**Product**
A six-axis industrial robot arm on its own pedestal, with the hoses that feed a process head. It is sold to builders of automated production lines, who fit it into their cells.

**Why**
- Builders now use two smaller robots, or a track, to work on large parts.

**Targets**
- Payload 150 kg at a reach of 3,100 mm to the wrist centre. Load centre up to 200 mm ahead of the tool flange and 200 mm off its axis.
- Works all round its base with no dead sector, and backwards over its own shoulder.
- At least 75°/s on the three main axes and 90°/s on the wrist axes.
- Repeatability ±0.2 mm.
- Three shifts, 20,000 h to overhaul.
- Mechanical stops on the main axes catch the loaded arm at full speed.
- At most 2,200 kg with pedestal, hoses and head.
- Robot foot at least 650 mm above the floor. All that does not turn stays inside a 1,500 mm circle.
- Coolant splash and dust: IP65.

**Must fit**
- Tool flange ISO 9409-1-160-6-M10.
- Process head, 75 kg, part of the payload: 240 mm face, 80 mm pilot, eight M10 on a 220 mm circle, one 10 mm pin. It needs a 40 mm conduit, air and 24 V.
- Existing drive cabinet: 400 V, 22.8 kW for six servo axes; one size 24 B plug and one M23 plug.

**Volume and cost**
- 1,000 a year.
- €38,000 to make, without head and cabinet.
- A shorter-reach version will follow and should share the large parts.

**Maker**
- A mid-sized machinery firm with machining, sheet metal, welding, paint and assembly. Foundries, forges, moulders, gear makers, heat treaters and electronics houses supply it.

**Design reasoning**

**What 150 kg at 3.1 m asks of each joint**

1. **Proportions.** The shoulder stands 350 mm ahead of the turning axis. The link arm is 1,250 mm long. The forearm is 1,500 mm long, with the wrist line 55 mm below the elbow. Reach is 350 + 1,250 + √(1,500² + 55²) = 3,101 mm. The flange lies 230 mm ahead of the wrist centre, so the load centre is up to √(430² + 200²) = 474 mm from it.

2. **Drives.** Holding loads include estimated masses for the arm itself.

| Axis | Holding, kN m | Rated / peak, kN m | Speed, °/s | Ratio |
|---|---|---|---|---|
| A1 | 0 | 4.8 / 12.25 | 86 | 224 |
| A2 | 11.0 − 7.8 (balancer), stretched level | 5.4 / 16 | 84 | 236 |
| A3 | 4.5 | 4.9 / 12.25 | 84 | 236 |
| A4 | 0.8 | 1.2 / 3.1 | 100 | 201 |
| A5 | 0.8 | 1.2 / 3.1 | 110 | 185 |
| A6 | 0.3 | 1.0 / 2.5 | 184 | 111 |

   The ratios put every motor at 3,200 to 3,400 rpm. Two motor sizes serve six axes, which helps the price: 3 × 4.9 + 3 × 2.7 = 22.8 kW. Cycloidal reducers are chosen for low backlash.

**Getting over its own shoulder**

3. **Serial arm, with the A3 motor at the elbow.** A parallelogram would keep that motor at the shoulder. But its bars reach a dead centre when the arm is stretched, and the forearm must pass that point to work backwards. The serial elbow turns 274°.

**Holding the arm up without a giant shoulder drive**

4. **Hydropneumatic balancer.** An unaided A2 would need about twice the rated torque, and the price rules that drive out. A cylinder of 70 mm bore with a 40 mm rod pulls on the link arm instead. Its oil is at 100 bar with the arm upright and 160 bar with it level: 16 MPa × 2,592 mm² = 41 kN, on a lever of 188 mm, gives 7.8 kN m. A coil spring of the same pull and rate would store 13.6 kJ. At 2 J/cm³ that is over 50 kg of wire.

**Three drives through one forearm**

5. **Wrist motors behind the elbow.** In the wrist, their 40 kg would add 40 × 9.81 × 1.3 = 510 N m to A3 and take it past its rating. Behind the elbow they act as a counterweight. They drive three concentric shafts, 55, 35 and 22 mm across. A3's 35 mm input shaft crosses above them; the 55 mm offset leaves 55 − 27.5 − 17.5 = 10 mm between them.

6. **Belts and mitre gears before the reducers.** Backlash here is divided by the ratio. A mitre pair's 0.12 mm on a 32 mm radius, over 185, moves the flange by less than 0.01 mm. A motor's peak of 32 N m pulls 1,000 N in a belt rated at 1,400 N.

7. **A larger A4 reducer.** It carries the whole wrist: an estimated 3,700 N m of tilt at A3's peak, against 4,400 N m. A5 and A6 share a smaller size.

8. **Forearm in sections.** A 400 mm extension is bolted between arm housing and wrist with sixteen M10 at each seam. The shorter version needs a shorter extension and three shorter tubes.

**A full circle with cables and a stop**

9. **Motor cables up the middle.** A hollow A1 reducer lets them twist over 1,030 mm, between a clamp in the column and a hanger inside the pedestal. 185° / 1.03 m = 180°/m, half the cable's rating. The 720 mm pedestal gives the length.

10. **Process hose round the base.** A 56 mm conduit does not fit there: beside one 18 mm motor cable it needs 74 mm, and the cable tube's bore is 70 mm. It lies in a basket in a returning bend and rolls as the column turns.

11. **Trailing stop.** A fixed dog and block would use up part of the circle with their own width. Here the dog pushes a slider along a track, so A1 stops at ±186.5°. The loaded arm brings an estimated 4 kJ. The 70 × 70 × 130 mm buffer takes 637 cm³ × 8 J = 5.1 kJ.

**Heavy below, light above**

12. **Materials.** Base and column are ductile iron: no lifting axis carries them. From the link arm outwards the castings are aluminium A356. An iron link arm would weigh about 130 kg more, half of the mass margin.

**Making**

- Sand castings: base, column and balancer block in iron; link arm, arm housing, motor plate, extension, fork, belt cover, swing housing and resolver box in A356. Patterns suit 1,000 a year better than dies. They ask for draft, core openings and mostly 3 to 5 mm of stock on machined faces.
- Turned 6061: wrist housing, seal ring, hand ring, A5 cover, tool adapter, balancer cap, A2 seal carrier. The gauge holder is sawn and milled.
- Turned 42CrMo4: A1 gears, most shafts and journals, couplings, pins, stop dog, tool flange, piston rod. Splines and gears need run-outs for the hob.
- Turned C45: cartridges, cable tube, seal and thrust sleeves, thrust cup, A4 spacer, notch post, tension hubs, A6 journal, A6 input shaft, A5 cross shaft. Seal tracks are hardened and ground; seats that must align are cut in one chucking.
- S355: sawn drive tubes, stop blocks and slider; laser-cut keepers; turned balancer barrel; bored balancer head.
- S235 and DC01 sheet, bar and tube: pedestal, basket, hanger, guards, connector box, resolver lid, hose plates and rail. They are cut, bent or rolled, and welded where needed. The pedestal's foot seats are milled after welding.
- Cast-iron piston; stainless zero gauges; FR4 resolver board.
- Bought: motors with brakes and resolvers, reducers, mitre gears, belts, pulleys, bearings, seals, buffers, accumulators, connectors, hose fittings, process head.

**Cables and hoses**

- Motor leads and resolver leads meet in a gasketed box on the column.
- A 42 mm conduit runs through the hollow link arm to the elbow. Its shoulder loop is 840 mm long where under 800 is needed, its elbow loop 1,750 mm where 1,650 is needed.
- The process hose follows a rail behind the link arm. A sprung unit on the forearm takes up 200 mm.

**Assembly and service**

1. Anchor and level the pedestal.
2. Join base, A1 reducer and column on a stand; lay in the cables; lower all this onto the pedestal.
3. Fit the A1 motor, connector box and guards, then lower the basket over the column.
4. Fit the A2 drive and link arm, then pin in the balancer and fill it.
5. Build the arm on a bench and bolt it to the link arm.
6. Add the extension and slide in the drive tubes, thinnest first.
7. Slide on the finished wrist. Stepped spline lengths let the shafts enter one after another.
8. Fit boxes, harness, hoses and head; set the zeros with the gauge cartridges.

The two motor belts and the A5 belt are reached through plugged hand holes; for the A6 belt the belt cover comes off.

**Check against the brief**

- Reach: met, 3,101 mm.
- Payload: to be tested. Every estimated holding load is inside its rating, but A2 reaches about 5.3 of 5.4 kN m with the link arm 20° forward of upright and the forearm level behind it, where the balancer pulls the same way as the load. A3 holds 4.5 of 4.9. The masses are not known that closely: the parts have to be weighed and both sums redone. A lower balancer charge can relieve A2; A3 would need a lighter forearm.
- Full circle and backward work: met for the arm; ±185°, and the forearm passes level behind the shoulder. How the process hose follows the elbow that far back is to be tested.
- Speeds: met for each axis alone, 84°/s and 100°/s at the slowest, for 75 and 90. The A5 and A6 motors also turn with A4, and the A6 motor with A5, which limits combined moves.
- Repeatability: to be tested.
- 20,000 h: to be tested. Under 1,000 N of belt pull alone, the most loaded bearings reach an estimated 26,000 h at a mean 1,000 rpm; the mitre gears' forces come on top, and 9% more load already leaves only 20,000 h. Bearing life with these forces has to be worked out before release.
- Stops: A1 open. Its buffer takes the arm's 4 kJ, but a drive still pushing at its peak adds 12.25 kN m × 58 / 328 = 2.2 kJ, and 6.2 kJ is over 5.1. It needs a longer buffer, or proof that the drive is cut at contact. A2 and A3 missed: they hold the drives' peak torque but not a full-speed crash, after which they must be renewed. Software limits keep the axes off them. Before release, both axes need buffers, blocks, dogs and screws sized for that crash, drive included; this may cost mass and a few degrees of travel.
- Mass: met, an estimated 1,935 of 2,200 kg.
- Foot height and circle: met, 720 mm (at least 650) and 1,317 mm (at most 1,500).
- IP65: to be tested.
- Flange, head, plugs and cabinet: met. The flange has six M10 on 160 mm; the adapter has the head's 240 mm face, 80 mm pilot, and holes for eight M10 on 220 mm and the 10 mm pin. A 40 mm conduit, air and 24 V reach the head. The cabinet's one 24 B and one M23 plug fit the connector box, for 400 V and 22.8 kW. The 24 V for valves and head enters by a second M23 socket, on the hose inlet; the cabinet has no plug for it, so a fused 24 V feed has to be brought there.
- Shorter version: met; the large castings stay, bar the extension.
- Cost: not costed; suppliers' prices have to be added up against the €38,000. It is served by two motor sizes, the balancer and sand castings.

Accepted weak spots:
- The cable loop hangs 690 mm below the foot. The robot must travel on its pedestal or a stand, and is lifted off to renew those cables.
- The column is nearly 1.1 m long and is cut from four sides, so it needs a large machining centre.

Hazard to remove before release:
- Balancer pressure shows on a gauge only, so nothing warns the controller if it is lost: A2 is then left holding up to 11.0 kN m, twice its rating, and the arm can sink onto someone. A pressure switch must stop the robot, and A2's brake must be strong enough to stop the moving, loaded arm alone, and be tested doing so: just holding it takes 11,000 / 236 = 47 N m at the motor. For the switch, a port has to be found, as the filling valve and the gauge take both on the cylinder head, and a way for its lead from the swinging cylinder to the cabinet's stop circuit. For the brake, the torque, the heat and the angle in which it stops the arm have to be worked out, what the reducer bears of it, and whether it fits into the motor that A2 shares with A1 and A3. The model still lacks this switch, a brake sized for this, the crash-proof stops for A2 and A3, and A1's longer buffer or the proof that spares it.

design.py (build123d, millimetres) builds the pieces and their assembly, and ends with product, the parts list, where each made piece names the folder of its shop programs. Its other words: bodies: what moves as one, the first standing still; joins: how the copies of a body hold; joints: a tree, each at 0 in the pose drawn; stops: copies that meet at the end of a range; loops: pins that close a linkage; couples: gears, screws, belts and cables; followers: pushed along until they touch; springs: their two ends; cables: drawn only; order: each copy with the way it comes from, and how far; show: about six seconds of the product at work; stands: false if it is held, hung or bolted down; mounted: what a wall, door or bench holds; pushed: stays until it is moved on; yearly: how many are made in a year; spec: the ratings, loads, sizes and flows of such a product; drives: what moves each axis; tools: tool points with their payload. Part 1 of 6:

FILE: design.py
"""Six-axis heavy robot arm with a 400 mm forearm extension (150 kg at 3100 mm), on its pedestal, with hose package and process head."""
import math
from bisect import bisect
from functools import cache
from itertools import accumulate
from types import SimpleNamespace as Sizes

from build123d import *


# ---------------------------------------------------------------- axes and pose
PEDESTAL_H = 720
A2_OUT, A2_UP = 350, 750
LINK_L = 1250
FOREARM_L, A4_DROP = 1500, 55
FLANGE_OUT = 230
POSE = {"A1": 0, "A2": -59, "A3": 122, "A4": 0, "A5": -63, "A6": 0}
RANGE = {"A1": (-185, 185), "A2": (-146, 0), "A3": (-119, 155), "A4": (-350, 350), "A5": (-125, 125), "A6": (-350, 350)}

# ---------------------------------------------------------------- shop sizes
STOCK = 3  # left on cast faces that are machined
DRAFT, RIDGE = 0.022, 5  # slope of cast faces that stand across the parting, and their stock there
LEAD = 0.5  # lead-in chamfer
SEAL_LEAD, MILLED_LEAD, TURNED_LEAD = 1.2, 30, 20  # lead-in where a seal passes, a side, and its angles; the rubber stands 0.7 proud
TIGHT = 0.03  # interference of a press fit
SEAT = 0.011  # interference of a bearing ring
PUSH = 0.02  # clearance of a ground shank in a motor's socket
GEAR_GRIP = 0.02  # a mitre gear's bore is this much under size
SLIP = 0.01  # clearance of a ground shaft in a needle bearing or a floating ring
SQUEEZE = 2.6  # a rubber plug or grommet is this much wider than its hole
PLAY = 0.06  # clearance of a pilot, taken off the shaft
PITCH = {3: 0.5, 4: 0.7, 5: 0.8, 6: 1, 8: 1.25, 10: 1.5, 12: 1.75, 16: 2, 20: 2.5, 24: 3}
CLEAR = {3: 3.4, 4: 4.5, 5: 5.5, 6: 6.6, 8: 9, 10: 11, 12: 13.5, 16: 17.5, 20: 22, 24: 26}
HEAD = {3: (5.5, 2.5), 4: (7, 3), 5: (8.5, 4), 6: (10, 5), 8: (13, 6), 10: (16, 8), 12: (18, 10), 16: (24, 14)}  # ISO 4762: across, key
KEY = {5: Sizes(w=5, h=5, sunk=3, l=20), 6: Sizes(w=6, h=4, sunk=2.5, l=20), 8: Sizes(w=8, h=7, sunk=4, l=32)}  # DIN 6885
SPLINES = {15: 22, 25: 39, 45: 72}  # teeth by shaft; greased, with half of them bearing, 25 MPa at most at a wrist motor's 32 N m
SPLINE_M, SPLINE_PLAY, SPLINE_NECK, SPLINE_PILOT = 0.6, 0.06, 10, 10  # module, backlash, run-out of the hob, plain seat in a socket's mouth
X, Y, Z = Vector(1, 0, 0), Vector(0, 1, 0), Vector(0, 0, 1)
LOW = (Align.CENTER, Align.CENTER, Align.MIN)
CUT = Mode.SUBTRACT

# ---------------------------------------------------------------- pedestal and hose basket
PLATE_W, PLATE_T, PLATE_HOLE = 940, 25, 400
PAD_CUT, PAD_W, PAD_OUT, PLATE_DRAINS = 2, 250, 540, (600, 8)  # the top plate's corners are milled level after welding
BOX_W, BOX_T, BOX_TURN = 750, 15, -12
ANCHOR_ROW = [(-360, -430), (-180, -430), (0, -430)]
LEVELLING_LUGS, LEVELLING_W, LEVELLING_OUT, WALL_SCREW = (-300, 0, 300), 64, 60, (-175, 15)  # the lugs and the screw are on the front side
BASKET_R, BASKET_H, BASKET_TUBE = 630, 305, 20
BAND_H, BAND_T, BAND_UP = 40, 4, 140
POST_W, POST_T, POST_FOOT, POST_SCREW = 30, 6, 566, 595
LOWER_RING_UP = 30
FLOOR_RINGS, HOSE_LIES = {"Inner": POST_SCREW - 20, "Outer": POST_SCREW + 20}, 49  # the hose rides on two rings, above the screw heads and the top plate
RESERVE_BEND = 95  # bearing at which the hose turns back behind the base

# ---------------------------------------------------------------- base
FOOT_R, FOOT_H, FOOT_BOLTS, FOOT_SPREAD, FOOT_LIFT = 430, 41, 960, 12, 5  # each bolt stands clear of the pedestal's walls and welds
LEDGE_R, LEDGE_UP, BASE_TOP, BASE_CEILING = 390, 95, 150, 109
GUARD_T, GUARD_H, GUARD_SPAN, GUARD_TURN, GUARD_SCREW_UP, GUARD_SCREWS = 2, 203, 158, 81, 110, (-72, -24, 24, 72)
# The dog trails a slider along a track round A1, so it stays fully engaged, and meets a buffer at 186.5 degrees each way. The stretched arm with payload and rotor
# brings 4 kJ: 58 mm of crush at 139 kN, 370 MPa in the dog's shank, 250 in its socket, 400 in the slider's pin, and 57 kN of lift on the keepers
TRACK_R, TRACK_W, TRACK_FLOOR, TRACK_WALL, TRACK_PLAY = 328, 70, 136, 23, 0.3
TRACK_HALF, FLOOR_HALF, SLIDER_HALF, STOP_SWING, STOP_BUFFER_TURN = 30, 43, 15, 16, 39  # degrees
SLIDER_H, SLIDER_BAR, STOP_PIN_D, STOP_PIN_DEEP, STOP_PIN_UP, STOP_LUG_L = 70, 80, 50, 62, 52, 60
KEEPER_T, KEEPER_LAP, KEEPER_SCREWS = 15, 9, (-26, -14, -7, 0, 7, 14, 26)
DOG_R, DOG_SHANK, DOG_DEEP, DOG_D, DOG_TIP, DOG_TIP_L = 335, 65, 80, 76, 60, 38
TRUNK_CLAMP, TRUNK_CLAMP_H, TRUNK_SCREWS, TRUNK_HOLES = (-372, 0, 130), 28, [(0, -45), (0, 45)], [(22, 18), (-8, 18), (-30, 10)]  # keeps the cables under the dog
TRUNK_CLAMP_T, TWIST_TOP, TWIST_L, LOOP_R = 18, 440, 1030, 72  # the trunks twist along A1 between a clamp in the cable tube and one on a hanger in the pedestal
HANGER_W, HANGER_T, HANGER_LEG, HANGER_JOG, HANGER_EDGE, HANGER_SCREWS = 110, 6, 73, 40, 20, [(120, -30), (120, 30)]
PANEL_X, PANEL_W, PANEL_H, PANEL_T, PANEL_LIP = -490, 230, 145, 3, 75
PANEL_SCREWS = [(PANEL_X + 50, y) for y in (-80, 80)]
HOOD_SCREWS = [(PANEL_X + 20, y) for y in (-60, 60)]
MOTOR_SOCKET, DATA_SOCKET, EARTH_STUD = (-25, 0), (80, 0), (80, -42)  # across and up from the panel's middle
BACK_X, BACK_W, BACK_OFF, HOOD_L = -403, 340, 49, 87  # the box's back wall; its wing carries the hose inlet
INLET_AT, INLET_W, INLET_SCREWS = (170, 182), 80, (60, 96)
BASE_EARTH, FOOT_EARTH, PEDESTAL_EARTH = (PANEL_X + 50, -30), (-385, -320), (-415, -350)

# ---------------------------------------------------------------- bought drives; z runs from the case's seat toward the output
A1_GEAR = Sizes(body=440, flange=520, rear=15, thick=50, front=140, carrier=390, out=161, pcd=485, n=24, m=12, out_pcd=330, out_n=12, out_m=16, shaft=130, ratio=37.33, rollers=None)
A2_GEAR = Sizes(body=353, flange=395, rear=12, thick=45, front=122, carrier=290, out=135, pcd=374, n=24, m=12, out_pcd=220, out_n=12, out_m=16, shaft=35, ratio=236, rollers=None)
A3_GEAR = Sizes(body=284, flange=325, rear=45, thick=35, front=58, carrier=230, out=70, pcd=305, n=20, m=12, out_pcd=185, out_n=12, out_m=16, shaft=35, ratio=236, rollers=None)
# rollers: bore, outside and width of each of two angular roller bearings, and how far they lie inside the ends of the case
WRIST_GEAR = Sizes(body=160, flange=190, rear=8, thick=20, front=54, carrier=140, out=62, pcd=175, n=12, m=8, out_pcd=116, out_n=16, out_m=10, shaft=45, rollers=(134, 152, 15, 6), tilt=2400)  # the output screws, at 35 kN each, hold 4870 N m
# A4 carries the whole fork: 1600 N m of tilt at rest with the payload, 3060 at the peak of A5, 3700 at the peak of A3
A4_GEAR = Sizes(body=176, flange=206, rear=28, thick=20, front=54, carrier=156, out=62, pcd=191, n=16, m=8, out_pcd=122, out_n=16, out_m=10, shaft=45, rollers=(144, 168, 20, 3), tilt=4400)
GEARS = {"A1": A1_GEAR, "A2": A2_GEAR, "A3": A3_GEAR, "A4": A4_GEAR, "A5": WRIST_GEAR, "A6": WRIST_GEAR}
WRIST_RATIO = {"A4": 201, "A5": 185, "A6": 111}
PILOT = 6  # depth to which a carrier sits in its link
INPUT_FLOAT, CARRIER_CAP = 1, 8  # on A2 and A3 the input stands clear of its motor's shaft, and the carrier's bore is shut against the oil
BIG_MOTOR = Sizes(side=190, corners=250, flange=14, spigot=180, pcd=215, m=12, body=255, long=300, cap=130, stator=165, rotor=96, stack=(35, 175), shaft=45, socket=28, deep=45, key=8, draw=8, plugs=(40, 23))
SMALL_MOTOR = Sizes(side=155, corners=196, flange=12, spigot=130, pcd=165, m=10, body=145, long=180, cap=120, stator=128, rotor=72, stack=(25, 95), shaft=30, socket=15, deep=40, key=None, draw=5, plugs=(23, 23))
SPIGOT_H, PLUG_APART, PLUG_L = 4, 19, 45

# ---------------------------------------------------------------- end stops and zero gauges
# Crushed to half its length, a buffer takes about 8 J a cubic centimetre: 5.1 kJ on A1, 2.6 kJ on A2, 1 kJ on A3 and 250 J on A5.
BUFFERS = {"Large buffer": Sizes(w=70, h=58, l=80), "Buffer": Sizes(w=60, h=48, l=45)}
A1_BUFFER, A1_BUFFER_SCREWS = Sizes(w=TRACK_W, h=SLIDER_H, l=130, plate=12), [(0, -18), (0, 18)]
A5_BUFFER = Sizes(w=70, h=30, l=15, plate=2, up=38, overrun=0.5)  # payload and rotor bring 160 J, which it takes within 2.6 degrees
BUFFER_PLATE, BUFFER_SCREWS, OVERRUN = 6, [(-14, 0), (14, 0)], 1.5  # a dog meets its buffer this many degrees past the range
# r, block and dog: radii; the angles run from the middle of block or dog to the middle of the buffer; holes: radius, angle of the screws and of the dowels
STOPS = {"A2": Sizes(buffer="Large buffer", r=220, block=(195, 245), high=60, block_angle=26, dog=(186, 244), dog_angle=21, holes=(229, 4, 11)),
         "A3": Sizes(buffer="Buffer", r=198, block=(167, 217), high=50, block_angle=24, dog=(170, 226), dog_angle=17.5, holes=(195, 5, 13))}
BLOCK_GRIP, BLOCK_DOWEL_DEEP = 34, 26
BLOCK_PAD = Sizes(r=250, half=16, deep=45)  # inside the column, round the screws and dowels of the rear A2 block
MASTERING = {"A1": -20, "A2": -90, "A3": 90, "A4": 0, "A5": 0, "A6": 0}  # where each feeler pin drops into its notch
GAUGE_REACH, GAUGE_GAP, NOTCH_D, FEELER_DROP = 22, 1.5, 7, 2  # from a gauge's seat, and from its pin at rest, to the next link; the notch, and how far the pin sinks into it
GAUGE_H, GAUGE_COLLAR, PROBE_THREAD = 16, 3, (16, 1)
FEELER_D, FEELER_TOP, FEELER_SPRING, FEELER_CLIP = 4, 13.5, Sizes(wire=0.5, d=7, foot=2, fitted=9, free=16), (3.2, 7.3, 0.6)  # DIN 6799
A1_GAUGE_R, NOTCH_POST_UP, NOTCH_POST_SHANK = 418, 90, (25, 35)
A2_NOTCH, A4_NOTCH, A5_NOTCH, A6_NOTCH = (276, -15), -388, 77, 201
HOLDER_FLAT, HOLDER_W, HOLDER_HOLES = 95, 30, [(0, -8), (0, 8)]  # the block that carries the A6 gauge over the flange
HOLDER_DOWELS, HAND_DOWEL = [(-5, 0), (5, 0)], [(-WRIST_GEAR.pcd / 2, 0)]  # they clock it to the hand ring, and that to the swing housing

# ---------------------------------------------------------------- column
DECK_R, COLUMN_SEAT, CHAMBER_TOP, WELL_FLOOR, A1_MOTOR_UP = 395, 305, 385, 402, 410
COLUMN_WALL = 13
HUMP_MID, HUMP_NEAR = 380, 75
HUMP = [(-470, 715, 150), (-300, 745, 235), (-180, 790, 290), (0, 860, 305), (200, 925, 305), (330, 925, 300), (430, 850, 280), (500, 770, 190)]  # x, top, far side
BOWL_AT, BOWL = (-75, -100), [(325, 320), (430, 360), (495, 440), (580, 572), (640, 700)]
BARREL_NEAR, A2_SEAT, A2_MOTOR_SEAT, BARREL_WALL = -40, 40, 82, 20
BARREL = [(0, 0, 247), (110, -14, 234), (220, -31, 213), (320, -44, 189)]  # y, middle ahead of A2, radius
PIVOT = (-365, 605)
HORN_IN, HORN_OUT, PIVOT_BOSS = -295, -335, -135
HORN_BOSSES = [(-355, 445), (-240, 430)]
SPUR_M, PINION_Z, CENTRE_Z, SPUR_W, SPUR_UP, A1_MOTOR_TURN = 2.5, 18, 108, 25, 335, 120
CENTRE_SCREWS, PINION_FACE = (110, 8), (SPUR_UP - 3 - A1_MOTOR_UP, SPUR_UP + SPUR_W + 3 - A1_MOTOR_UP)
CABLE_TUBE_D, CABLE_TUBE_BORE, CABLE_TUBE_NECK, TUBE_GRIP, TUBE_DRAIN = 80, 70, 76, 17, 10
TUBE_WAYS = [(4, 15), (4, -7), (-8, -20)]  # of the two trunks and the data lead
CARRIER_LEDGE, CARRIER_FLANGE, A2_SEAL_AT = 61, 194, 63  # the disc that carries the A2 input seal
A2_SEAL, A2_OIL_PORTS = (A2_GEAR.shaft, 62, 10), [(-40, -148), (-40, 148)]
RDC_AT, RDC_L, RDC_W, RDC_H, RDC_T = (-130, 320, 465), 320, 150, 110, 6
RDC_SCREWS, RDC_LUG, RDC_SPLIT, LID_T, GASKET_T, GASKET_FITTED = (-173, 173), 10, -25, 3, 2, 1.6  # a wall parts the motors' terminals from the board
RDC_ENTRIES = {"power": (-92, 80), "signal": (20, 50)}  # place along the box and diameter
POWER_WAYS = {"earth": ((0, 0), 5), **{name: (polar(26, 45 * k), 18 if "trunk" in name else 12) for k, name in enumerate(("A3", "A2", "A1", "trunk 1", "trunk 2", "A6", "A5", "A4"))}}
SIGNAL_WAYS = {"data": ((0, 0), 10), **{name: (polar(15, 60 * k), 8) for k, name in enumerate(("A3", "A2", "A1", "A6", "A5", "A4"))}}
BOARD_L, BOARD_W, BOARD_T, BOARD_HOLES, BOARD_AT, BOSS_UP = 160, 100, 1.6, (150, 90), (65, 75), 16
CLINCH_D = 5.4  # hole of an M4 self-clinching nut
TERMINALS_AT, TERMINAL_SCREWS, BOX_EARTH, COLUMN_EARTH, PROBE_AT = (-92, 88), [(0, -42), (0, 42)], (-50, 32), (0, -108), (120, 70)
TERMINAL_PITCH, TERMINAL_COUNT, TERMINAL_TIERS = 8.2, 12, [(33, 28), (24, 48), (15, 68)]  # 36 ways; half width and height of each tier
HARNESS_HOLE, GLAND_SEAT, GLAND_D, GLAND_L, GLAND_LINER, GLAND_SCREWS = (50, 475), -80, 84, 34, 22, (70, 4)
DECK_DRAINS = [(365, a) for a in (-90, -75, -60, -45, -30, -15, 65, 70, 75, 105, 110, 115, 120)]  # they also take the clamping screws
BASE_DRAINS = [(250 if 210 < a < 330 else 330, a) for a in range(15, 360, 30)]  # likewise
CLAMP_UP, CLAMP_T, CLAMP_SCREWS, CLAMP_REACH, CLAMP_RISE, CLAMP_HOLES = 335, 10, [(418, 0), (446, 0)], 535, 72, [(0, -48), (0, 48)]

# ---------------------------------------------------------------- balancer; z runs from its pivot toward the rod eye
BALANCER_Y, ROD_PIN = 205, (-20, 200)  # its plane; the pin along and behind the link arm
CYLINDER_D, CYLINDER_TAIL_D, CYLINDER_BORE, CYLINDER_TAIL = 88, 80, 70, -175
BLOCK_W, BLOCK_L, HEAD_AT, HEAD_L, HEAD_H, TIE, TIE_SUNK = 130, 90, 285, 70, 280, 96, 30
ROD_D, ROD_L, EYE_L, PISTON_L = 40, 400, 130, 40  # the piston is 15 short of the head with the forward A2 buffer crushed to half
OIL_ROOM, ROD_SEAL_AT, ROD_GROOVE, ROD_BUSH_AT, WIPER = 29, 31, 9, 43, (ROD_D, 50, 7)
BOTTLE_OFF, BOTTLE_D, BOTTLE_L, OIL_WAY = 92, 85, 228, 22
PIN_D, PIN_BUSH, PIN_DEEP, PIN_FLANGE, PIN_SCREWS = 40, 44, 20, 78, (64, 3)

# ---------------------------------------------------------------- link arm; x along it, y to its back, z outboard
LINK_ROWS = [(-225, -225, 225, 106, 250), (60, -208, 218, 106, 296), (200, -160, 182, 112, 325), (380, -132, 150, 128, 334), (650, -122, 132, 152, 334),
             (900, -128, 136, 168, 332), (1100, -146, 152, 178, 326), (1220, -156, 157, 184, 316), (1408, -158, 158, 186, 308)]
LINK_WALL, LINK_FULL = 22, (3, 3.6)
FOOT_FLOOR, HEAD_FLOOR, FOOT_POCKET, HEAD_POCKET = 135, 215, 270, 260
LUG_R, LUG_HALF, LUG_SLOT, CORE_HOLE, SLING_HOLE = 68, 65, 50, 960, (790, 250)
LINK_DRAINS = [(230, 70), (335, 0), (335, 70), (685, 0), (770, 0), (860, 70), (1060, 70)]  # they also take the clamping screws
MEDIA_UP, MEDIA_T, MEDIA_SCREWS = 345, 6, [(x, y) for x in (290, 730) for y in (15, 70)]
MEDIA_OUTLINE = [(205, -15), (780, -20), (812, 55), (1075, 48), (1075, 155), (885, 165), (815, 275), (260, 275),
                 (248, 212), (172, 176), (136, 104), (48, 104), (48, 4), (104, 4), (166, 44), (206, 142), (238, 158)]
RAIL_BACK, RAIL_D, RAIL_WALL, RAIL_ENDS, HOSE_BACK = 262, 28, 3, (-25, 1085), 322
VALVE_AT, REGULATOR_AT, LINK_HOLDERS = (415, 190), (625, 180), [(915, 104), (1040, 104)]
FOOT_HOLDER = (76, 54)
HARNESS_D, HARNESS_UP, HARNESS_SHORT, HARNESS_GRIP, LINK_EARTH = 42, 85, 25, 14, (LINK_L + 50, 25)  # the conduit's bore of 36 takes four motor leads and four resolver leads

# ---------------------------------------------------------------- arm; x forward, y up, z toward the link arm
ARM_REAR, ARM_FRONT, ARM_SIDE, A3_MOTOR_SEAT, ARM_WALL = -170, 612, 115, -120, 14
ARM_ROWS = [(ARM_REAR - 2 * STOCK, -305, 195, 97, 6), (-60, -298, 192, 103, 5), (100, -258, 172, 108, 3.6), (250, -218, 122, 111, 2.8), (430, -182, 76, 113, 2.2), (ARM_FRONT - 12, -169, 59, 114, 2)]
SEAM_D, SEAM_T, SEAM_SCREWS, SEAM_PILOT = 240, 18, (220, 16), 180
SEAM_DOWEL = [(SEAM_SCREWS[0] / 2, 0)]  # clocks each seam, and with it the A4 gauge
SEAM_WASHER = (10.5, 18, 1.6)  # ISO 7092; under a screw tightened to 30 kN the casting bears 190 MPa
EXTENSION_L, EXTENSION_D, EXTENSION_BORE, COLLAR_L = 400, 200, 166, 60
WRIST_MOTORS = {"A5": (-230, 165), "A6": (-210, 0), "A4": (-190, -165)}  # face, height over the A4 line
PLATE_SCREWS = [(y, z) for y in (-165, 0, 165) for z in (-87, 87)]
PULLEY_OUT, BULKHEAD, BEARING_SCREWS = 39, (-119, -62), [(31, -31), (0, 44)]  # the screws stand clear of the belt and of the A3 seat
A4_BEARINGS, TAIL_BEARING, BELT_CEILING = (BULKHEAD[0], -83), -205, 25  # rear faces of the journals' bearings; the motor plate's inside
REAR_ENDS, FRONT_ENDS = {"A4": -30, "A5": 30, "A6": 90}, {"A4": -494, "A5": -552, "A6": -612}  # journal ends from A3 and from the wrist centre
COUPLING_L = {"A4": 28, "A5": 34, "A6": 40}  # stepped, so that the wrist's splines enter one after the other
FUNNEL, COUPLING_FLOAT, COUPLING_TAIL, COUPLING_SPIGOT = 2.5, 1, 15, 8
NEEDLES, NEEDLES_AT, JOURNAL_HUB = (15, 21, 16), -28, 30  # HK 1516
PLATE_DOWELS, HAND_HOLES, HAND_HOLE_D, HAND_HOLE_SEAT = [(-120, -87), (120, 87)], [(-116, 118), (-116, -200)], 50, -92
DRIVE_TUBES = {"A4": Sizes(d=55, wall=2.5, shaft=45), "A5": Sizes(d=35, wall=2.5, shaft=25), "A6": Sizes(d=22, wall=1.5, shaft=15)}  # the thinnest whirls at 5000 rpm and runs at 3400
DRESS_UP, DRESS_PADS, DRESS_W, DRESS_T, DRESS_END = 205, (-120, 40), 160, 6, 410
RETRACTOR_FEET, DRESS_HOLDERS, HOLDER_UP = (-60, 130), (345, 385), 34
RETRACTOR_UP, RETRACTOR_RODS, RETRACTOR_ROOM, RETRACTOR_STROKE, RETRACTOR_SPRING = 72, [(-30, 0), (30, 0)], (-230, 280), 200, (16, 20, 500)  # two sprung rods carry the hose's clamp
DISTRIBUTOR_AT, DISTRIBUTOR_SCREWS = (260, -50), [(0, -68), (0, 68)]
A3_OIL_PORTS, ARM_EARTH = [(0, 165, 66), (47, 160, 66)], (112, 0)

# ---------------------------------------------------------------- wrist; x forward from the wrist centre, y along A5
WRIST_REAR, WRIST_D, A4_FACE = ARM_FRONT + EXTENSION_L - FOREARM_L, 243, -372
NECK_D, NECK_END, SEAL_RING_T, SEAL_RING_SCREWS = 190, -356, 14, (226, 16)
SLEEVE_SEAT, SLEEVE_L = 180, 40  # the A4 seal runs on a hardened sleeve; a pin in the neck clocks its notch
FORK_ROWS = [(-358, -91, 91, 91, 2), (-305, -104, 102, 100, 2.3), (-245, -118, 110, 104, 2.8), (-170, -126, 113, 101, 3.5), (-90, -129, 113, 93, 4), (0, -129, 113, 90, 4)]
FORK_GAP, FORK_THROAT, FORK_RING, FORK_WALL, A5_SEAT = 90, -125, 111, 18, -134
CROSS = {"A5": -285, "A6": -190}
BELT_FLOOR, BELT_RIM, BELT_ROOM, BELT_BOSS, COVER_H, COVER_WALL = 102, 140, 50, 64, 51, 5
BELT_PLANES = {"A6": 110, "A5": 141}
COVER_BEARING, COVER_WINDOW = 32, (-68, 11)  # the A5 belt is tightened and measured through the window, with the cover's bearing in place
COVER_SCREWS = [(x, s * 57) for x in (-285, -190, -95, 0) for s in (-1, 1)] + [(-342, 0), (57, 0)]
COVER_DOWELS = [(-240, 57), (-45, -57)]
COVER_RELIEF = Sizes(ends=(-130, -45), out=46, r=12, deep=30)  # the wall is milled back where the roller spreads the A5 belt
SWING_R, SWING_NEAR, SWING_FAR, A6_SEAT = 88, -78, 86, 150
BEVEL_M, BEVEL_Z, BEVEL_FACE, BEVEL_FRONT, BEVEL_BACK = 4, 16, 12, 26, 50
BEVEL_SPIRAL, BEVEL_LEAD, BEVEL_PLAY, SHIM_T = 35, 360, 0.12, 0.5  # spiral angle, the lead on which a gear winds into mesh, backlash of a pair, the shim that sets it
CARTRIDGE_D, CARTRIDGE_FLANGE, CARTRIDGE_T, CARTRIDGE_NOSE, CARTRIDGE_RING, CARTRIDGE_SCREWS = 75, 94, 6, 45, 12, (84.5, 4)
SHAFT_D, SHAFT_BORE, INNER_D, THRUST_AT = 25, 17, 15, 6  # the A6 input's thrust bearing lies this far behind the apex of the A5 gears
CARTRIDGE_ENDS = {"Input cartridge": CROSS["A5"] - A4_FACE, "Gear cartridge": BELT_PLANES["A6"] - 2, "Long cartridge": BELT_PLANES["A5"] - 2}  # the first reaches to the A4 reducer's face, the others up to their pulleys
CARTRIDGE_SEAL = (SHAFT_D, 40, 7)
BELT_PITCH, PULLEY_Z, PULLEY_W, BELT_W = 5, 40, 29, 25  # 5M; a wrist motor's 32 N m pulls 1000 N
# Under 1000 N from each belt, at a mean 1000 rpm, the most loaded bearings last (L10): A4 journal 28,000 h, A5 journal 67,000 h, long gear shaft 61,000 h,
# short and idler shafts 26,000 h, A5 cross shaft 36,000 h.
BEARINGS = {"6006": (30, 55, 13), "6009": (45, 75, 16), "6302": (15, 42, 13), "6305": (25, 62, 17), "6805": (25, 37, 7), "6902": (15, 28, 7), "7202": (15, 35, 11), "61815": (75, 95, 10), "NATR25": (25, 52, 25)}
CIRCLIP = Sizes(groove=65, wide=2.15, t=2, bore=53)  # DIN 472 62 x 2
ROLLERS, ROLLER_OFF, ROLLER_THROW = {"A6": -111, "A5": -68}, 3.25, 6  # tension rollers, at the slack end of their throw
BORE_SEAL, CROSS_SEAL, IDLER_SEAL = (INNER_D, 19, 3), (INNER_D, 26, 7), (CARTRIDGE_D, 90, 8)
REDUCER_SOCKETS = {"A5": (12, 42), "A6": (-6, 24)}  # the splined length of each reducer's input
FLANGE_D, FLANGE_HOLES, FLANGE_PILOT, FLANGE_PIN, FLANGE_SCREWS = 200, (160, 6), 100, 10, (120, 12)  # ISO 9409-1-160-6-M10
ADAPTER_D, ADAPTER_T, ADAPTER_BORE, HEAD_DISC = 240, 30, 80, 15
HEAD_SCREWS, HEAD_PIN = [polar(110, s * a) for s in (-1, 1) for a in (45, 75, 105, 135)], (-80, 0)  # driven from behind, past the hand; they hold 3960 N m


# ================================================================ features
FEATURES = []  # each machined feature as it is modelled, for the machine programs


def note(kind, **sizes):
    FEATURES.append(Sizes(kind=kind, **sizes))


def on(origin, normal, across=None):
    """The plane at origin that looks along normal."""
    return Plane(origin, across or (Y if abs(Vector(normal).X) > 0.99 else X), normal)


def level(z, way=1):
    return on((0, 0, z), Z * way)


def polar(r, degrees):
    return r * math.cos(math.radians(degrees)), r * math.sin(math.radians(degrees))


def circle_of(pcd, count, first=None):
    return [polar(pcd / 2, (180 / count if first is None else first) + 360 * k / count) for k in range(count)]


def corners(a, b, at=(0, 0)):
    return [(at[0] + s * a / 2, at[1] + t * b / 2) for s, t in ((-1, -1), (1, -1), (1, 1), (-1, 1))]


def swung(point, degrees):
    return tuple(Vector(point).rotate(Axis.Z, degrees))[:2]


def moved(points, by):
    return [(x + by[0], y + by[1]) for x, y in points]


def outline(points):
    """A sketch through points; a third number rounds that corner."""
    with BuildSketch(mode=Mode.PRIVATE) as sketch:
        flat = [p[:2] for p in points]
        area = sum(a[0] * b[1] - a[1] * b[0] for a, b in zip(flat, flat[1:] + flat[:1]))
        Polygon(*(flat if area > 0 else flat[::-1]), align=None)
        for x, y, r in (p for p in points if len(p) == 3):
            fillet(sketch.vertices().sort_by_distance((x, y, 0))[0], r)
    return sketch.sketch


def oblong(a, b, r, at=(0, 0)):
    return outline([(*p, r) if r else p for p in corners(a, b, at)])


def slot(x0, x1, r):
    with BuildSketch(mode=Mode.PRIVATE) as sketch:
        with Locations(((x0 + x1) / 2, 0)):
            SlotCenterToCenter(abs(x1 - x0), 2 * r)
    return sketch.sketch


def sector(r0, r1, half):
    """Part of a ring, half degrees to each side of x."""
    with BuildSketch(mode=Mode.PRIVATE) as sketch:
        Circle(r1)
        Circle(r0, mode=CUT)
        Polygon((0, 0), polar(2 * r1, -half), polar(2 * r1, half), align=None, mode=Mode.INTERSECT)
    return sketch.sketch


def raised(sketch, plane, height, draft=0, mode=Mode.ADD):
    extrude(plane * sketch, height, dir=plane.z_dir, taper=draft, mode=mode)


def round_solid(profile):
    return Solid.revolve((Plane.XZ * outline(profile)).face(), 360, Axis.Z)


def revolved(profile, plane=Plane.XY, points=((0, 0),), mode=Mode.ADD):
    """The profile (radius, height) revolved about the plane's normal at each point."""
    solid = round_solid(profile)
    add([plane * Pos(*p) * solid for p in points], mode=mode)


def ring(d, bore, z0, z1, plane=Plane.XY, points=((0, 0),), mode=Mode.ADD):
    revolved([(bore / 2, z0), (d / 2, z0), (d / 2, z1), (bore / 2, z1)], plane, points, mode)


def boss(plane, points, d, depth, stock=STOCK, mode=Mode.ADD):
    """Cast bosses with draft, whose faces are machined down to the plane."""
    revolved([(0, stock), (d / 2, stock), (d / 2 + 0.06 * depth, -depth), (0, -depth)], plane, points, mode)


def roof(plane, half=700):
    """What lies beyond a low roof over the plane; the ridge runs along its y, in the parting."""
    return plane * Solid.extrude((near(half) * outline([(-half, -DRAFT * half), (0, 0), (half, -DRAFT * half), (half, 100), (-half, 100)])).face(), -Y * 2 * half)


def drum(plane, r, z0, z1, edges=(), pull=Z):
    """A cast round whose axis lies in the parting; its ends, at z0 and z1 there, have draft."""
    plane = on(plane.origin, plane.z_dir, pull)
    rim = [(r, z0 - 0.5, *edges[:1]), (r, z1 + 0.5, *edges[1:])]
    add(plane * round_solid([(0, z0 - 0.5), *rim, (0, z1 + 0.5)]).cut(roof(level(z0, -1)), roof(level(z1))))


def contoured(profile):
    revolved(profile)
    note("turned", profile=profile)


def turned(start, outside, inside=(), lead=LEAD, seals=()):
    """A stepped round piece along z from start: (diameter, up to z) outside and inside, each outer corner chamfered; seals: the corners (diameter, z) that a seal passes."""
    def side(steps):
        return [(d / 2, z) for (d, end), begin in zip(steps, [start] + [s[1] for s in steps]) for z in (begin, end)]
    sharp = side(outside) + (side(inside)[::-1] if inside else [(0, outside[-1][1]), (0, start)])
    sharp = [p for k, p in enumerate(sharp) if p[0] or sharp[k - 1][0] or sharp[(k + 1) % len(sharp)][0]]
    profile = []
    for k, p in enumerate(sharp):
        come, go = Vector(p) - Vector(sharp[k - 1]), Vector(sharp[(k + 1) % len(sharp)]) - Vector(p)
        step = min(come.length, go.length)
        c = min(lead, step if step < 0.35 else 0.4 * step)
        ends = [Vector(p) - come.normalized() * c, Vector(p) + go.normalized() * c] if p[0] and come.cross(go).Z > 0 and c > 0.1 else [Vector(p)]
        if (2 * p[0], p[1]) in seals:
            ends = [Vector(p) + run.normalized() * (SEAL_LEAD / math.tan(math.radians(TURNED_LEAD)) if run.Y else SEAL_LEAD) for run in (-come, go)]
        profile += [(round(q.X, 3), round(q.Y, 3)) for q in ends]
    contoured(list(dict.fromkeys(profile)))


def groove(d_from, d_to, z0, width):
    ring(max(d_from + 1, d_to) if d_from > d_to else d_to, d_to if d_from > d_to else d_from - 1, z0, z0 + width, mode=CUT)
    note("groove", d_from=d_from, d_to=d_to, z=z0, width=width)


def ring_groove(d, middle):
    """Squeezes an O-ring of 3 mm cord by 23 % in a bore of d."""
    groove(d, d - 4.6, middle - 2, 4)


def thread(m, tip, shoulder, pitch=None):
    """A male thread from tip to its relief at the shoulder."""
    pitch = pitch or PITCH[m]
    width = 3 if pitch < 2 else 6
    groove(m, round(m - 1.5 * pitch, 1), shoulder if tip > shoulder else shoulder - width, width)
    note("thread", m=m, pitch=pitch, tip=tip, shoulder=shoulder, relief=width)


def faced(plane, d, points=((0, 0),), stock=RIDGE):
    """Round seats, machined down to the plane."""
    ring(d, 0, 0, stock + 1, plane, points, CUT)
    note("faced", plane=plane, d=d, points=points, stock=stock)


def planed(plane, a, b, stock=RIDGE):
    """A flat face of a by b, machined down to the plane."""
    raised(oblong(a, b, 0), plane, stock + 1, mode=CUT)
    note("planed", plane=plane, a=a, b=b, stock=stock)


def bored(plane, d, depth, points=((0, 0),), lead=LEAD, angle=45):
    mouth = [(d / 2, -lead / math.tan(math.radians(angle))), (d / 2 + lead, 0)] if lead else [(d / 2, 0)]
    revolved([(0, -depth), (d / 2, -depth), *mouth, (0, 0)], plane, points, CUT)
    note("bored", plane=plane, d=d, depth=depth, points=points, lead=lead, angle=angle)


def sealing_bore(plane, d, depth):
    bored(plane, d, depth, lead=SEAL_LEAD, angle=MILLED_LEAD)


def eased(plane, d):
    """The lead-in at the far end of a bore that runs through."""
    revolved([(0, -LEAD), (d / 2, -LEAD), (d / 2 + LEAD, 0), (0, 0)], plane, mode=CUT)
    note("eased", plane=plane, d=d)


def recess(plane, d, width):
    """A closed groove in a bore, from the plane down."""
    ring(d, 0, -width, 0, plane, mode=CUT)
    note("recess", plane=plane, d=d, width=width)


def arced(plane, r0, r1, half, depth, wall=None, stock=None):
    """A curved cut about the plane's origin, open at both ends; wall: the radius that is finished, with stock on it if it is cast."""
    raised(sector(r0, r1, half), plane.offset(-depth), depth, mode=CUT)
    note("arced", plane=plane, r0=r0, r1=r1, half=half, depth=depth, wall=wall, stock=stock)


def spigot(plane, d, depth, land):
    """A round neck that stands depth high under the plane, with a land round its foot."""
    revolved([(d / 2 - LEAD, 0), (d / 2, -LEAD), (d / 2, -depth), (d / 2 + land, -depth), (d / 2 + land, 0)], plane, mode=CUT)
    note("spigot", plane=plane, d=d, depth=depth, land=land)


def pocket(plane, x0, x1, r, depth):
    raised(slot(x0, x1, r), plane.offset(-depth), depth + 1, mode=CUT)
    note("pocket", plane=plane, x0=x0, x1=x1, r=r, depth=depth)


def drilled(plane, points, d, depth, counterbore=None, reamed=False, first=False):
    top = [(d / 2, -counterbore[1]), (counterbore[0] / 2, -counterbore[1]), (counterbore[0] / 2, 0)] if counterbore else [(d / 2, 0)]
    revolved([(0, -depth - 0.3 * d), (d / 2, -depth), *top, (0, 0)], plane, points, CUT)
    note("drilled", plane=plane, points=points, d=d, depth=depth, counterbore=counterbore, reamed=reamed, first=first)


def tapped(plane, points, m, depth, pitch=None, drill_depth=None):
    pitch = pitch or PITCH[m]
    core, deep = round(m - pitch - 0.001, 1), drill_depth or depth + 2.5 * pitch
    revolved([(0, -deep - 0.3 * core), (core / 2, -deep), (core / 2, -depth), (m / 2, -depth), (m / 2, 0), (0, 0)], plane, points, CUT)
    note("tapped", plane=plane, points=points, m=m, pitch=pitch, d=core, depth=deep, tap_depth=depth)


def gauge_seat(axis, sunk, depth=14.5):
    faced(GAUGES[axis], 24, stock=sunk)
    tapped(GAUGES[axis], [(0, 0)], 10, depth, drill_depth=GAUGE_REACH)


def notch(plane):
    """The conical reference notch that a zero gauge's pin feels for."""
    drilled(plane, [(0, 0)], NOTCH_D, 0.2)


def keyseat(d, z, size):
    key = KEY[size]
    pocket(on((d / 2, 0, z), X, Z), (key.w - key.l) / 2, (key.l - key.w) / 2, key.w / 2, key.sunk)


def keyway(d, z0, z1, size):
    key = KEY[size]
    reach = d / 2 + key.h - key.sunk + 0.2
    raised(oblong(reach, key.w, 0, (reach / 2, 0)), level(z0), z1 - z0, mode=CUT)
    note("keyway", w=key.w, reach=reach, z0=z0, z1=z1)


def folded(path, width, t):
    """A strip along y, bent along its middle line (x, z) with an inside radius of 1.5 t."""
    with BuildLine(Plane.XZ, mode=Mode.PRIVATE) as line:
        FilletPolyline(*path, radius=2 * t)
    start = Vector(path[0][0], 0, path[0][1])
    sweep(Plane(start, Y, Vector(path[1][0], 0, path[1][1]) - start) * oblong(width, t, 0), line.wire())
    note("folded", path=path, width=width, t=t, radius=1.5 * t)


def pierced(plane, points, d, t):
    """Holes that are cut with the blank."""
    ring(d, 0, -t - 0.5, 0.5, plane, points, CUT)
    note("pierced", plane=plane, points=points, d=d)


def window(plane, middle, a, b, t):
    raised(oblong(a, b, 2, middle), plane.offset(-t - 0.5), t + 1, mode=CUT)
    note("pierced", plane=plane, points=[middle], d=(a, b, 2))


def involute_gap(teeth, module, backlash, depth):
    """(radius, half angle) of a tooth gap's flank: at the root, the start of the involute, the pitch circle and just over the tip."""
    pitch, tan = teeth * module / 2, math.tan(math.radians(20))
    base = pitch * math.cos(math.radians(20))

    def half(r):
        roll = math.sqrt(max(r / base, 1) ** 2 - 1)
        return math.pi / 2 / teeth + backlash / 2 / pitch + roll - math.atan(roll) - tan + math.atan(tan)
    return [(r, half(r)) for r in (pitch - depth * module, max(base, pitch - module), pitch, pitch + 1.1 * module)]


def spur_teeth(teeth, z0, z1, backlash=0.15, module=SPUR_M):
    up = [(r * math.cos(a), r * math.sin(a)) for r, a in involute_gap(teeth, module, backlash, 1.25)]
    down, beyond = [(x, -y) for x, y in up], (up[3][0] + module, 0)
    with BuildLine(mode=Mode.PRIVATE) as gap:
        Polyline(up[1], up[0], down[0], down[1])
        ThreePointArc(*down[1:])
        Polyline(down[3], beyond, up[3])
        ThreePointArc(*up[1:])
    cutter = Solid.extrude(Pos(0, 0, z0) * Face(gap.wire()), Z * (z1 - z0))
    add([Rot(0, 0, 360 * (k + 0.5) / teeth) * cutter for k in range(teeth)], mode=CUT)
    note("teeth", teeth=teeth, z0=z0, z1=z1, backlash=backlash, module=module)


def spline_tip(shaft):
    return round(SPLINE_M * (SPLINES[shaft] + 2), 1)


def spline_bore(shaft):
    return round(SPLINE_M * (SPLINES[shaft] - 2) + 0.2, 1)


def spline(shaft, tip, shoulder):
    """An involute spline from tip to the neck before the shoulder."""
    end = shoulder + math.copysign(SPLINE_NECK, tip - shoulder)
    groove(spline_tip(shaft), round(SPLINE_M * (SPLINES[shaft] - 2.5) - 0.2, 1), min(end, shoulder), SPLINE_NECK)
    spur_teeth(SPLINES[shaft], min(tip, end), max(tip, end), SPLINE_PLAY, SPLINE_M)


def splined_bore(shaft, z0, z1):
    teeth = SPLINES[shaft]
    flank = involute_gap(teeth, SPLINE_M, 0, 1.25)[1:]
    points = [polar(r, 360 * (k + 0.5) / teeth + s * math.degrees(a)) for k in range(teeth) for s in (-1, 1) for r, a in flank[::s]]
    raised(outline(points), level(z0), z1 - z0, mode=CUT)
    note("splined", points=points, z0=z0, z1=z1)


# ================================================================ sculpted bodies
def section(x, y0, y1, z0, z1, n, mid, slope, side):
    """The outline across X at x: y0 to y1 wide at height mid, z0 to z1 high. n: 2 an ellipse, 3 full, 6 nearly square; (above, below) if they differ. Both halves lean in from mid by slope, the draft."""
    y, half, edges = (y0 + y1) / 2, (y1 - y0) / 2, []
    for high, power in zip((z1 - mid, z0 - mid), n if isinstance(n, tuple) else (n, n)):
        if abs(high) < 1e-6:
            edges.append(Edge.make_line((x, y1, mid), (x, y0, mid)))
            continue
        lean = min(slope * abs(high), 0.6 * half)
        turns = [k * math.pi / 400 for k in range(401)]
        rise = [abs(math.sin(t)) ** (2 / power) if 0 < k < 400 else 0 for k, t in enumerate(turns)]
        fine = [Vector(x, y + (half - lean * r) * math.copysign(abs(math.cos(t)) ** (2 / power), math.cos(t)), mid + high * r) for t, r in zip(turns, rise)]
        run = [0, *accumulate((b - a).length for a, b in zip(fine, fine[1:]))]
        spots = [(bisect(run, s := run[-1] * k / 12) - 1, s) for k in range(1, 12)]
        points = [fine[0], *(fine[i] + (fine[i + 1] - fine[i]) * ((s - run[i]) / (run[i + 1] - run[i])) for i, s in spots), fine[-1]]
        ways = [Vector(0, -lean, way * high).normalized() * (run[-1] / 12) for way in (1, -1)]
        edges.append(Edge.make_spline(points, ways, parameters=list(range(13)), scale=False))
    return Wire([edges[side < 0], Edge.make_line((x, y0, mid), (x, y1, mid))] if side else edges)


def rounded(s, depth, how):
    """Rows that close the end s over depth: a "dome", a barrel about "y" or "z" (which narrows at its tip, for draft), or "flat" with an edge of that radius."""
    x, y0, y1, z0, z1, n, mid = s
    y, out = (y0 + y1) / 2, []
    for f in (0.12, 0.2, 0.3, 0.4, 0.5, 0.6, 0.7, 0.8, 0.87, 0.93, 0.97, 0.99, 1):
        fy, fz = {"dome": (f, f), "y": (1, f), "z": (f, 1 - (1 - f) ** 4 * 1.3), "flat": (1, 1)}[how]
        edge = abs(depth) * (1 - f) * (how == "flat")
        out.append((x + depth * (1 - math.sqrt(1 - f * f)), y + (y0 - y) * fy + edge, y + (y1 - y) * fy - edge, mid + (z0 - mid) * fz + edge, mid + (z1 - mid) * fz - edge, n, mid))
    return out


def even(rows):
    """Rows at even steps, on curves that pass through the given ones and never overshoot them: a loft through uneven sections bulges."""
    flat = [(*r[:5], *(r[5] if isinstance(r[5], tuple) else (r[5], r[5])), r[6]) for r in rows]
    steps = [math.hypot(b[0] - a[0], max(abs(v - u) for u, v in zip(a[1:5], b[1:5]))) for a, b in zip(flat, flat[1:])]
    rates = [[(v - u) / h for u, v in zip(a, b)] for a, b, h in zip(flat, flat[1:], steps)]
    slopes = [rates[0], *([2 * p * q / (p + q) if p * q > 0 else 0 for p, q in zip(a, b)] for a, b in zip(rates, rates[1:])), rates[-1]]
    out, count = [], min(max(round(sum(steps) / 15), 20), 40)
    for i in range(count):
        s, k = i * sum(steps) / (count - 1), 0
        while k < len(steps) - 1 and s > steps[k]:
            s, k = s - steps[k], k + 1
        t, h = s / steps[k], steps[k]
        r = [(1 + 2 * t) * (1 - t) ** 2 * a + t * (1 - t) ** 2 * h * p + t * t * (3 - 2 * t) * b + t * t * (t - 1) * h * q for a, b, p, q in zip(flat[k], flat[k + 1], slopes[k], slopes[k + 1])]
        out.append((*r[:5], (r[5], r[6]), r[7]))
    return out


def laid(rows, wall, start, end, past):
    rows = [(*r[:5], r[5] if len(r) > 5 else 2.5, r[6] if len(r) > 6 else (r[3] + r[4]) / 2) for r in rows]
    if wall:
        slope = lambda k, i: (rows[min(k + 1, len(rows) - 1)][i] - rows[max(k - 1, 0)][i]) / (rows[min(k + 1, len(rows) - 1)][0] - rows[max(k - 1, 0)][0])
        rows = [(r[0], *(r[i] + wall * math.hypot(1, slope(k, i)) * (1 if i % 2 else -1) for i in range(1, 5)), *r[5:]) for k, r in enumerate(rows)]
    for way, how in ((1, start), (-1, end)):
        first, rest = (rows[0], rows[1:]) if way > 0 else (rows[-1], rows[-2::-1])
        first = (first[0] + way * (wall if how else -past * bool(wall)), *first[1:])
        rows = ((rounded(first, way * max(how[0] - wall, 1), how[1]) if how else [first]) + rest)[::way]
    return even(rows)


def body(rows, wall=0.0, start=None, end=None, side=0, past=1.0, draft=1.5, at=Plane.XY):
    """A smooth solid along X through rows (x, y0, y1, z0, z1, n, mid); n and mid may be left off; mid = z0 (a flat bottom) is for solid bodies with square or dome ends only.
    start, end: (depth, "dome", "y", "z" or "flat") closes that end inside the first or last x, round or with an edge radius, and the next row lies further in than depth; None cuts it square and leaves it open.
    With wall: the room inside, which runs past an open end. side: 1 or -1 gives only what lies above or below mid; a room then reaches 1 past it, so that a half shell is the one less the other. at: where X, Y and Z lie."""
    rows = [(*r[:6], r[6] - side * bool(wall)) for r in laid(rows, wall, start, end, past)]
    near = [(rows[max(k - 1, 0)], rows[min(k + 1, len(rows) - 1)]) for k in range(len(rows))]
    steep = [min(math.hypot(1, max(abs(b[1] - a[1]), abs(b[2] - a[2])) / (b[0] - a[0])), 4) for a, b in near]
    return Solid.make_loft([at * section(*r, math.tan(math.radians(draft)) * s, side) for r, s in zip(rows, steep)])


# ================================================================ pedestal and basket
ANCHORS = [swung(p, 90 * k) for k in range(4) for p in ANCHOR_ROW]
FOOT_HOLES = [polar(FOOT_BOLTS / 2, 45 + 90 * k + s * FOOT_SPREAD) for k in range(4) for s in (-1, 1)]
FOOT_PINS = circle_of(FOOT_BOLTS, 2, 45)
BASKET_SCREWS = circle_of(2 * POST_SCREW, 4)
LEVELLING_SCREWS = [((PLATE_W + LEVELLING_OUT) / 2, y) for y in LEVELLING_LUGS]


def make_floor_plate():
    with BuildPart() as plate:
        square = [(*p, 15) for p in corners(PLATE_W, PLATE_W)]
        lugs = [(*p, 12) for screw in LEVELLING_SCREWS for p in corners(LEVELLING_OUT, LEVELLING_W, screw)]
        raised(outline(square[:2] + lugs + square[2:]), Plane.XY, PLATE_T)
        pierced(level(PLATE_T), [(0, 0)], PLATE_HOLE, PLATE_T)  # for grouting
        pierced(level(PLATE_T), ANCHORS, 26, PLATE_T)
        tapped(level(PLATE_T), LEVELLING_SCREWS, 16, PLATE_T + 5)
    return plate.part

def make_top_plate():
    with BuildPart() as plate:
        raised(oblong(PLATE_W, PLATE_W, 15), Plane.XY, PLATE_T)
        pierced(level(PLATE_T), [(0, 0)], PLATE_HOLE, PLATE_T)  # vents the box and passes the trunks' loop
        pads = level(PLATE_T - PAD_CUT)
        drilled(level(PLATE_T), circle_of(*PLATE_DRAINS), 9, PLATE_T + 1, first=True)  # drains, which also take the clamping screws
        for x, y in circle_of(2 * PAD_OUT, 4):
            planed(on((x, y, PLATE_T - PAD_CUT), Z, (x, y, 0)), PAD_W, 2 * PAD_W + 10, PAD_CUT)
        tapped(pads, FOOT_HOLES, 24, PLATE_T + 5)
        tapped(pads, BASKET_SCREWS, 10, PLATE_T + 2)
        tapped(pads, [PEDESTAL_EARTH], 6, 14)
        drilled(pads, FOOT_PINS, 20, PLATE_T + 1, reamed=True)
    return plate.part


def pedestal_wall(front):
    with BuildPart() as wall:
        raised(oblong(BOX_W - BOX_T, PEDESTAL_H + PAD_CUT - 2 * PLATE_T, 0), Plane.XY, BOX_T)
        if front:
            tapped(level(BOX_T), [WALL_SCREW], 16, BOX_T + 5)
    return wall.part


def make_pedestal_wall():
    return pedestal_wall(False)


def make_pedestal_front():
    return pedestal_wall(True)


RING_R, RING_WALL = BASKET_R + POST_T + BASKET_TUBE / 2, 2


def tube_ring(r):
    with BuildPart() as tube:
        Torus(r, BASKET_TUBE / 2)
        Torus(r, BASKET_TUBE / 2 - RING_WALL, mode=CUT)
    return tube.part


def make_basket_ring():
    return tube_ring(RING_R)


def make_inner_floor_ring():
    return tube_ring(FLOOR_RINGS["Inner"])


def make_outer_floor_ring():
    return tube_ring(FLOOR_RINGS["Outer"])


def make_basket_band():
    with BuildPart() as band:
        ring(2 * BASKET_R, 2 * (BASKET_R - BAND_T), -BAND_H / 2, BAND_H / 2)
    return band.part


def basket_upright(screwed):
    with BuildPart() as upright:
        r = BASKET_R + POST_T / 2
        folded([(POST_FOOT, POST_T / 2), (r, POST_T / 2), (r, BASKET_H)], POST_W, POST_T)
        if screwed:
            pierced(level(POST_T), [(POST_SCREW, 0)], CLEAR[10], POST_T)
    return upright.part


def make_basket_post():
    return basket_upright(False)


def make_basket_leg():
    return basket_upright(True)


# ================================================================ base
def radial(r, degrees, z):
    return on((*polar(r, degrees), z), (*polar(1, degrees), 0), Z)


def case_holes(g):
    return circle_of(g.pcd, g.n)


def carrier_holes(g):
    return circle_of(g.out_pcd, g.out_n)


GUARD_ANGLES = [s * GUARD_TURN + a for s in (1, -1) for a in GUARD_SCREWS]
BASE_EARTHS = [on((*BASE_EARTH, LEDGE_UP), Z), on((*FOOT_EARTH, FOOT_H), Z)]
FEET = circle_of(FOOT_BOLTS - 30, 4)
TRACK = on((0, 0, TRACK_FLOOR), Z, -Y)
TRACK_IN, TRACK_OUT, TRACK_H = TRACK_R - TRACK_W / 2, TRACK_R + TRACK_W / 2, SLIDER_H + TRACK_PLAY
KEEPER_HOLES = {s: [polar(TRACK_R + s * (TRACK_W + TRACK_WALL) / 2, a) for a in KEEPER_SCREWS] for s in (-1, 1)}
STOP_LUG_FACE = A1_BUFFER.l - TRACK_IN * math.tan(math.radians(STOP_BUFFER_TURN - STOP_SWING - SLIDER_HALF))
STOP_LUGS = {s: Plane(TRACK.location * Rot(0, 0, s * STOP_BUFFER_TURN)) for s in (1, -1)}  # y runs along each buffer
STOP_BUFFERS = [on(lug.from_local_coords((TRACK_R, s * STOP_LUG_FACE, A1_BUFFER.h / 2 + 1)), lug.y_dir * -s, lug.x_dir) for s, lug in STOP_LUGS.items()]
NOTCH_POST_SEAT = on((*polar(A1_GAUGE_R, 90 + MASTERING["A1"]), NOTCH_POST_UP), Z)


@cache
def base_outside():
    with BuildPart() as base:
        top = BASE_TOP + STOCK
        revolved([(0, FOOT_LIFT), (FOOT_R, FOOT_LIFT), (FOOT_R - 2, 36, 12), (LEDGE_R + 10, 72, 25), (LEDGE_R + 6, LEDGE_UP), (LEDGE_R, LEDGE_UP), (LEDGE_R - 0.6, 126, 4), (232, 132, 12), (220, top, 3), (0, top)])
        for k in range(4):  # feet, each on a pad
            foot = Rot(0, 0, 45 + 90 * k) * outline([(372, -178), (520, -122, 30), (520, 122, 30), (372, 178)])
            raised(foot, level(FOOT_LIFT), FOOT_H + 2 - FOOT_LIFT, 3)
            raised(Rot(0, 0, 45 + 90 * k) * oblong(88, 244, 20, (465, 0)), level(FOOT_LIFT, -1), FOOT_LIFT + STOCK, 5)
        raised(oblong(130, PANEL_W, 20, (PANEL_X + 62, 0)), level(FOOT_LIFT), LEDGE_UP - 5 - FOOT_LIFT, 3)  # shelf of the connector box
        boss(level(LEDGE_UP), PANEL_SCREWS, 44, 10)
        boss(level(LEDGE_UP), [BASE_EARTH], 20, 10)
        root, rise = TRACK.offset(-16), 16 + STOCK  # floor, walls and lugs of the trailing stop
        raised(sector(TRACK_IN + 1, TRACK_OUT - 1, FLOOR_HALF), root, rise, 3)
        for r0, r1 in ((TRACK_IN - TRACK_WALL - 2, TRACK_IN + RIDGE), (TRACK_OUT - RIDGE, TRACK_OUT + TRACK_WALL + 2)):
            raised(sector(r0, r1, TRACK_HALF), root, rise + TRACK_H, 1.5)
        for s, lug in STOP_LUGS.items():
            face, back = s * (STOP_LUG_FACE - 4), s * (STOP_LUG_FACE + STOP_LUG_L + 4)
            raised(outline([(TRACK_IN - 8, face, 5), (TRACK_OUT + 8, face, 5), (TRACK_OUT - 8, back, 5), (TRACK_IN - 8, back, 5)]), lug.offset(-16), rise + TRACK_H, 1.5)
        boss(NOTCH_POST_SEAT, [(0, 0)], 44, NOTCH_POST_UP - FOOT_LIFT, 2)
        boss(on(TRUNK_CLAMP, Z), TRUNK_SCREWS, 18, 8, 2)
    return base.part


@cache
def base_cores():
    """The ribbed underside with the cable ways, and the hollow of the shelf."""
    with BuildPart() as under:
        ceiling, top = BASE_CEILING - STOCK, BASE_TOP + 30
        revolved([(0, -30), (FOOT_R - 24, -30), (FOOT_R - 20, FOOT_LIFT), (FOOT_R - 24, 32, 12), (LEDGE_R - 10, 68, 25), (LEDGE_R - 22, 108, 12), (198, 114, 4), (188, ceiling), (62, ceiling), (56, top), (0, top)])
        raised(oblong(120, 90, 30, (-295, 0)), level(100), 55, 3)  # cable window
        for k in range(8):  # ribs
            raised(Rot(0, 0, 22.5 + 45 * k) * oblong(190, 18, 6, (303, 0)), level(118, -1), 58, 2, CUT)
    with BuildPart() as shelf:
        for way, height in ((1, 62), (-1, 35)):
            raised(oblong(52, PANEL_W - 40, 14, (PANEL_X + 40, 0)), level(FOOT_LIFT, way), height, 3)
    return [under.part, shelf.part]


def make_base():
    with BuildPart() as base:
        add(base_outside())
        add(base_cores(), mode=CUT)
        faced(level(0, -1), 270, FEET)
        faced(level(BASE_CEILING, -1), 386)
        faced(level(BASE_TOP), 450)
        bored(level(BASE_TOP), A1_GEAR.carrier, PILOT)
        faced(level(LEDGE_UP), 50, PANEL_SCREWS)
        faced(level(FOOT_H), 50, FOOT_HOLES, 2)
        for r0, r1 in ((TRACK_IN - TRACK_WALL - 4, TRACK_IN + 6), (TRACK_OUT - 6, TRACK_OUT + TRACK_WALL + 4)):
            arced(TRACK.offset(TRACK_H + STOCK + 1), r0, r1, TRACK_HALF + 3, STOCK + 1)
        for r0, wall in ((TRACK_IN, TRACK_IN), (TRACK_OUT - 20, TRACK_OUT)):
            arced(TRACK.offset(TRACK_H), r0, r0 + 20, TRACK_HALF + 3, TRACK_H, wall, RIDGE)
        arced(TRACK.offset(STOCK + 1), TRACK_IN + 0.5, TRACK_OUT - 0.5, FLOOR_HALF + 3, STOCK + 1)
        tapped(TRACK.offset(TRACK_H), KEEPER_HOLES[-1] + KEEPER_HOLES[1], 10, 23)
        for seat in STOP_BUFFERS:
            for off in (11, -STOP_LUG_L - 11):
                pocket(on(seat.offset(off).origin + Z * (A1_BUFFER.h / 2 + STOCK), Z, seat.x_dir), -44, 44, 11, A1_BUFFER.h + STOCK + 1)
            drilled(seat.offset(-STOP_LUG_L).reverse(), A1_BUFFER_SCREWS, CLEAR[8], STOP_LUG_L + 1)
        faced(NOTCH_POST_SEAT, 40)
        drilled(NOTCH_POST_SEAT, [(0, 0)], NOTCH_POST_SHANK[0], NOTCH_POST_SHANK[1] + 3, reamed=True)
        for seat in BASE_EARTHS:
            faced(seat, 24, stock=STOCK)
            tapped(seat, [(0, 0)], 6, 14)
        faced(on(TRUNK_CLAMP, Z), 24, TRUNK_SCREWS)
        tapped(on(TRUNK_CLAMP, Z), TRUNK_SCREWS, 6, 14)
        tapped(level(BASE_CEILING, -1), HANGER_SCREWS, 8, 17)
        drilled(level(BASE_TOP - PILOT), carrier_holes(A1_GEAR), CLEAR[16], 38)
        drilled(level(0, -1), FOOT_HOLES, 25, FOOT_H + 3)
        drilled(level(0, -1), circle_of(FOOT_BOLTS, 2, -45), 20, FOOT_H + 5, reamed=True)
        tapped(level(LEDGE_UP), PANEL_SCREWS, 8, 16)
        drilled(level(132), [polar(*p) for p in BASE_DRAINS], 9, 26, first=True)
        for a in GUARD_ANGLES:
            tapped(radial(LEDGE_R, a, GUARD_SCREW_UP), [(0, 0)], 6, 12)
    return base.part


LOOP_CLAMP = on((TRUNK_CLAMP_H / 2, 0, TWIST_TOP - TWIST_L - TRUNK_CLAMP_T / 2), -X, Z)


def make_trunk_hanger():
    """Its leg stands clear of the twisting cables, and steps in to their clamp."""
    with BuildPart() as hanger:
        top, x, z = BASE_CEILING - HANGER_T / 2, LOOP_CLAMP.origin.X + HANGER_T / 2, LOOP_CLAMP.origin.Z
        folded([(HANGER_SCREWS[0][0] + HANGER_EDGE, top), (HANGER_LEG, top), (HANGER_LEG, z + HANGER_JOG), (x, z + HANGER_JOG), (x, z - HANGER_EDGE)], HANGER_W, HANGER_T)
        pierced(level(BASE_CEILING), HANGER_SCREWS, CLEAR[8], HANGER_T)
        tapped(LOOP_CLAMP, TRUNK_SCREWS, 6, HANGER_T + 3)
    return hanger.part
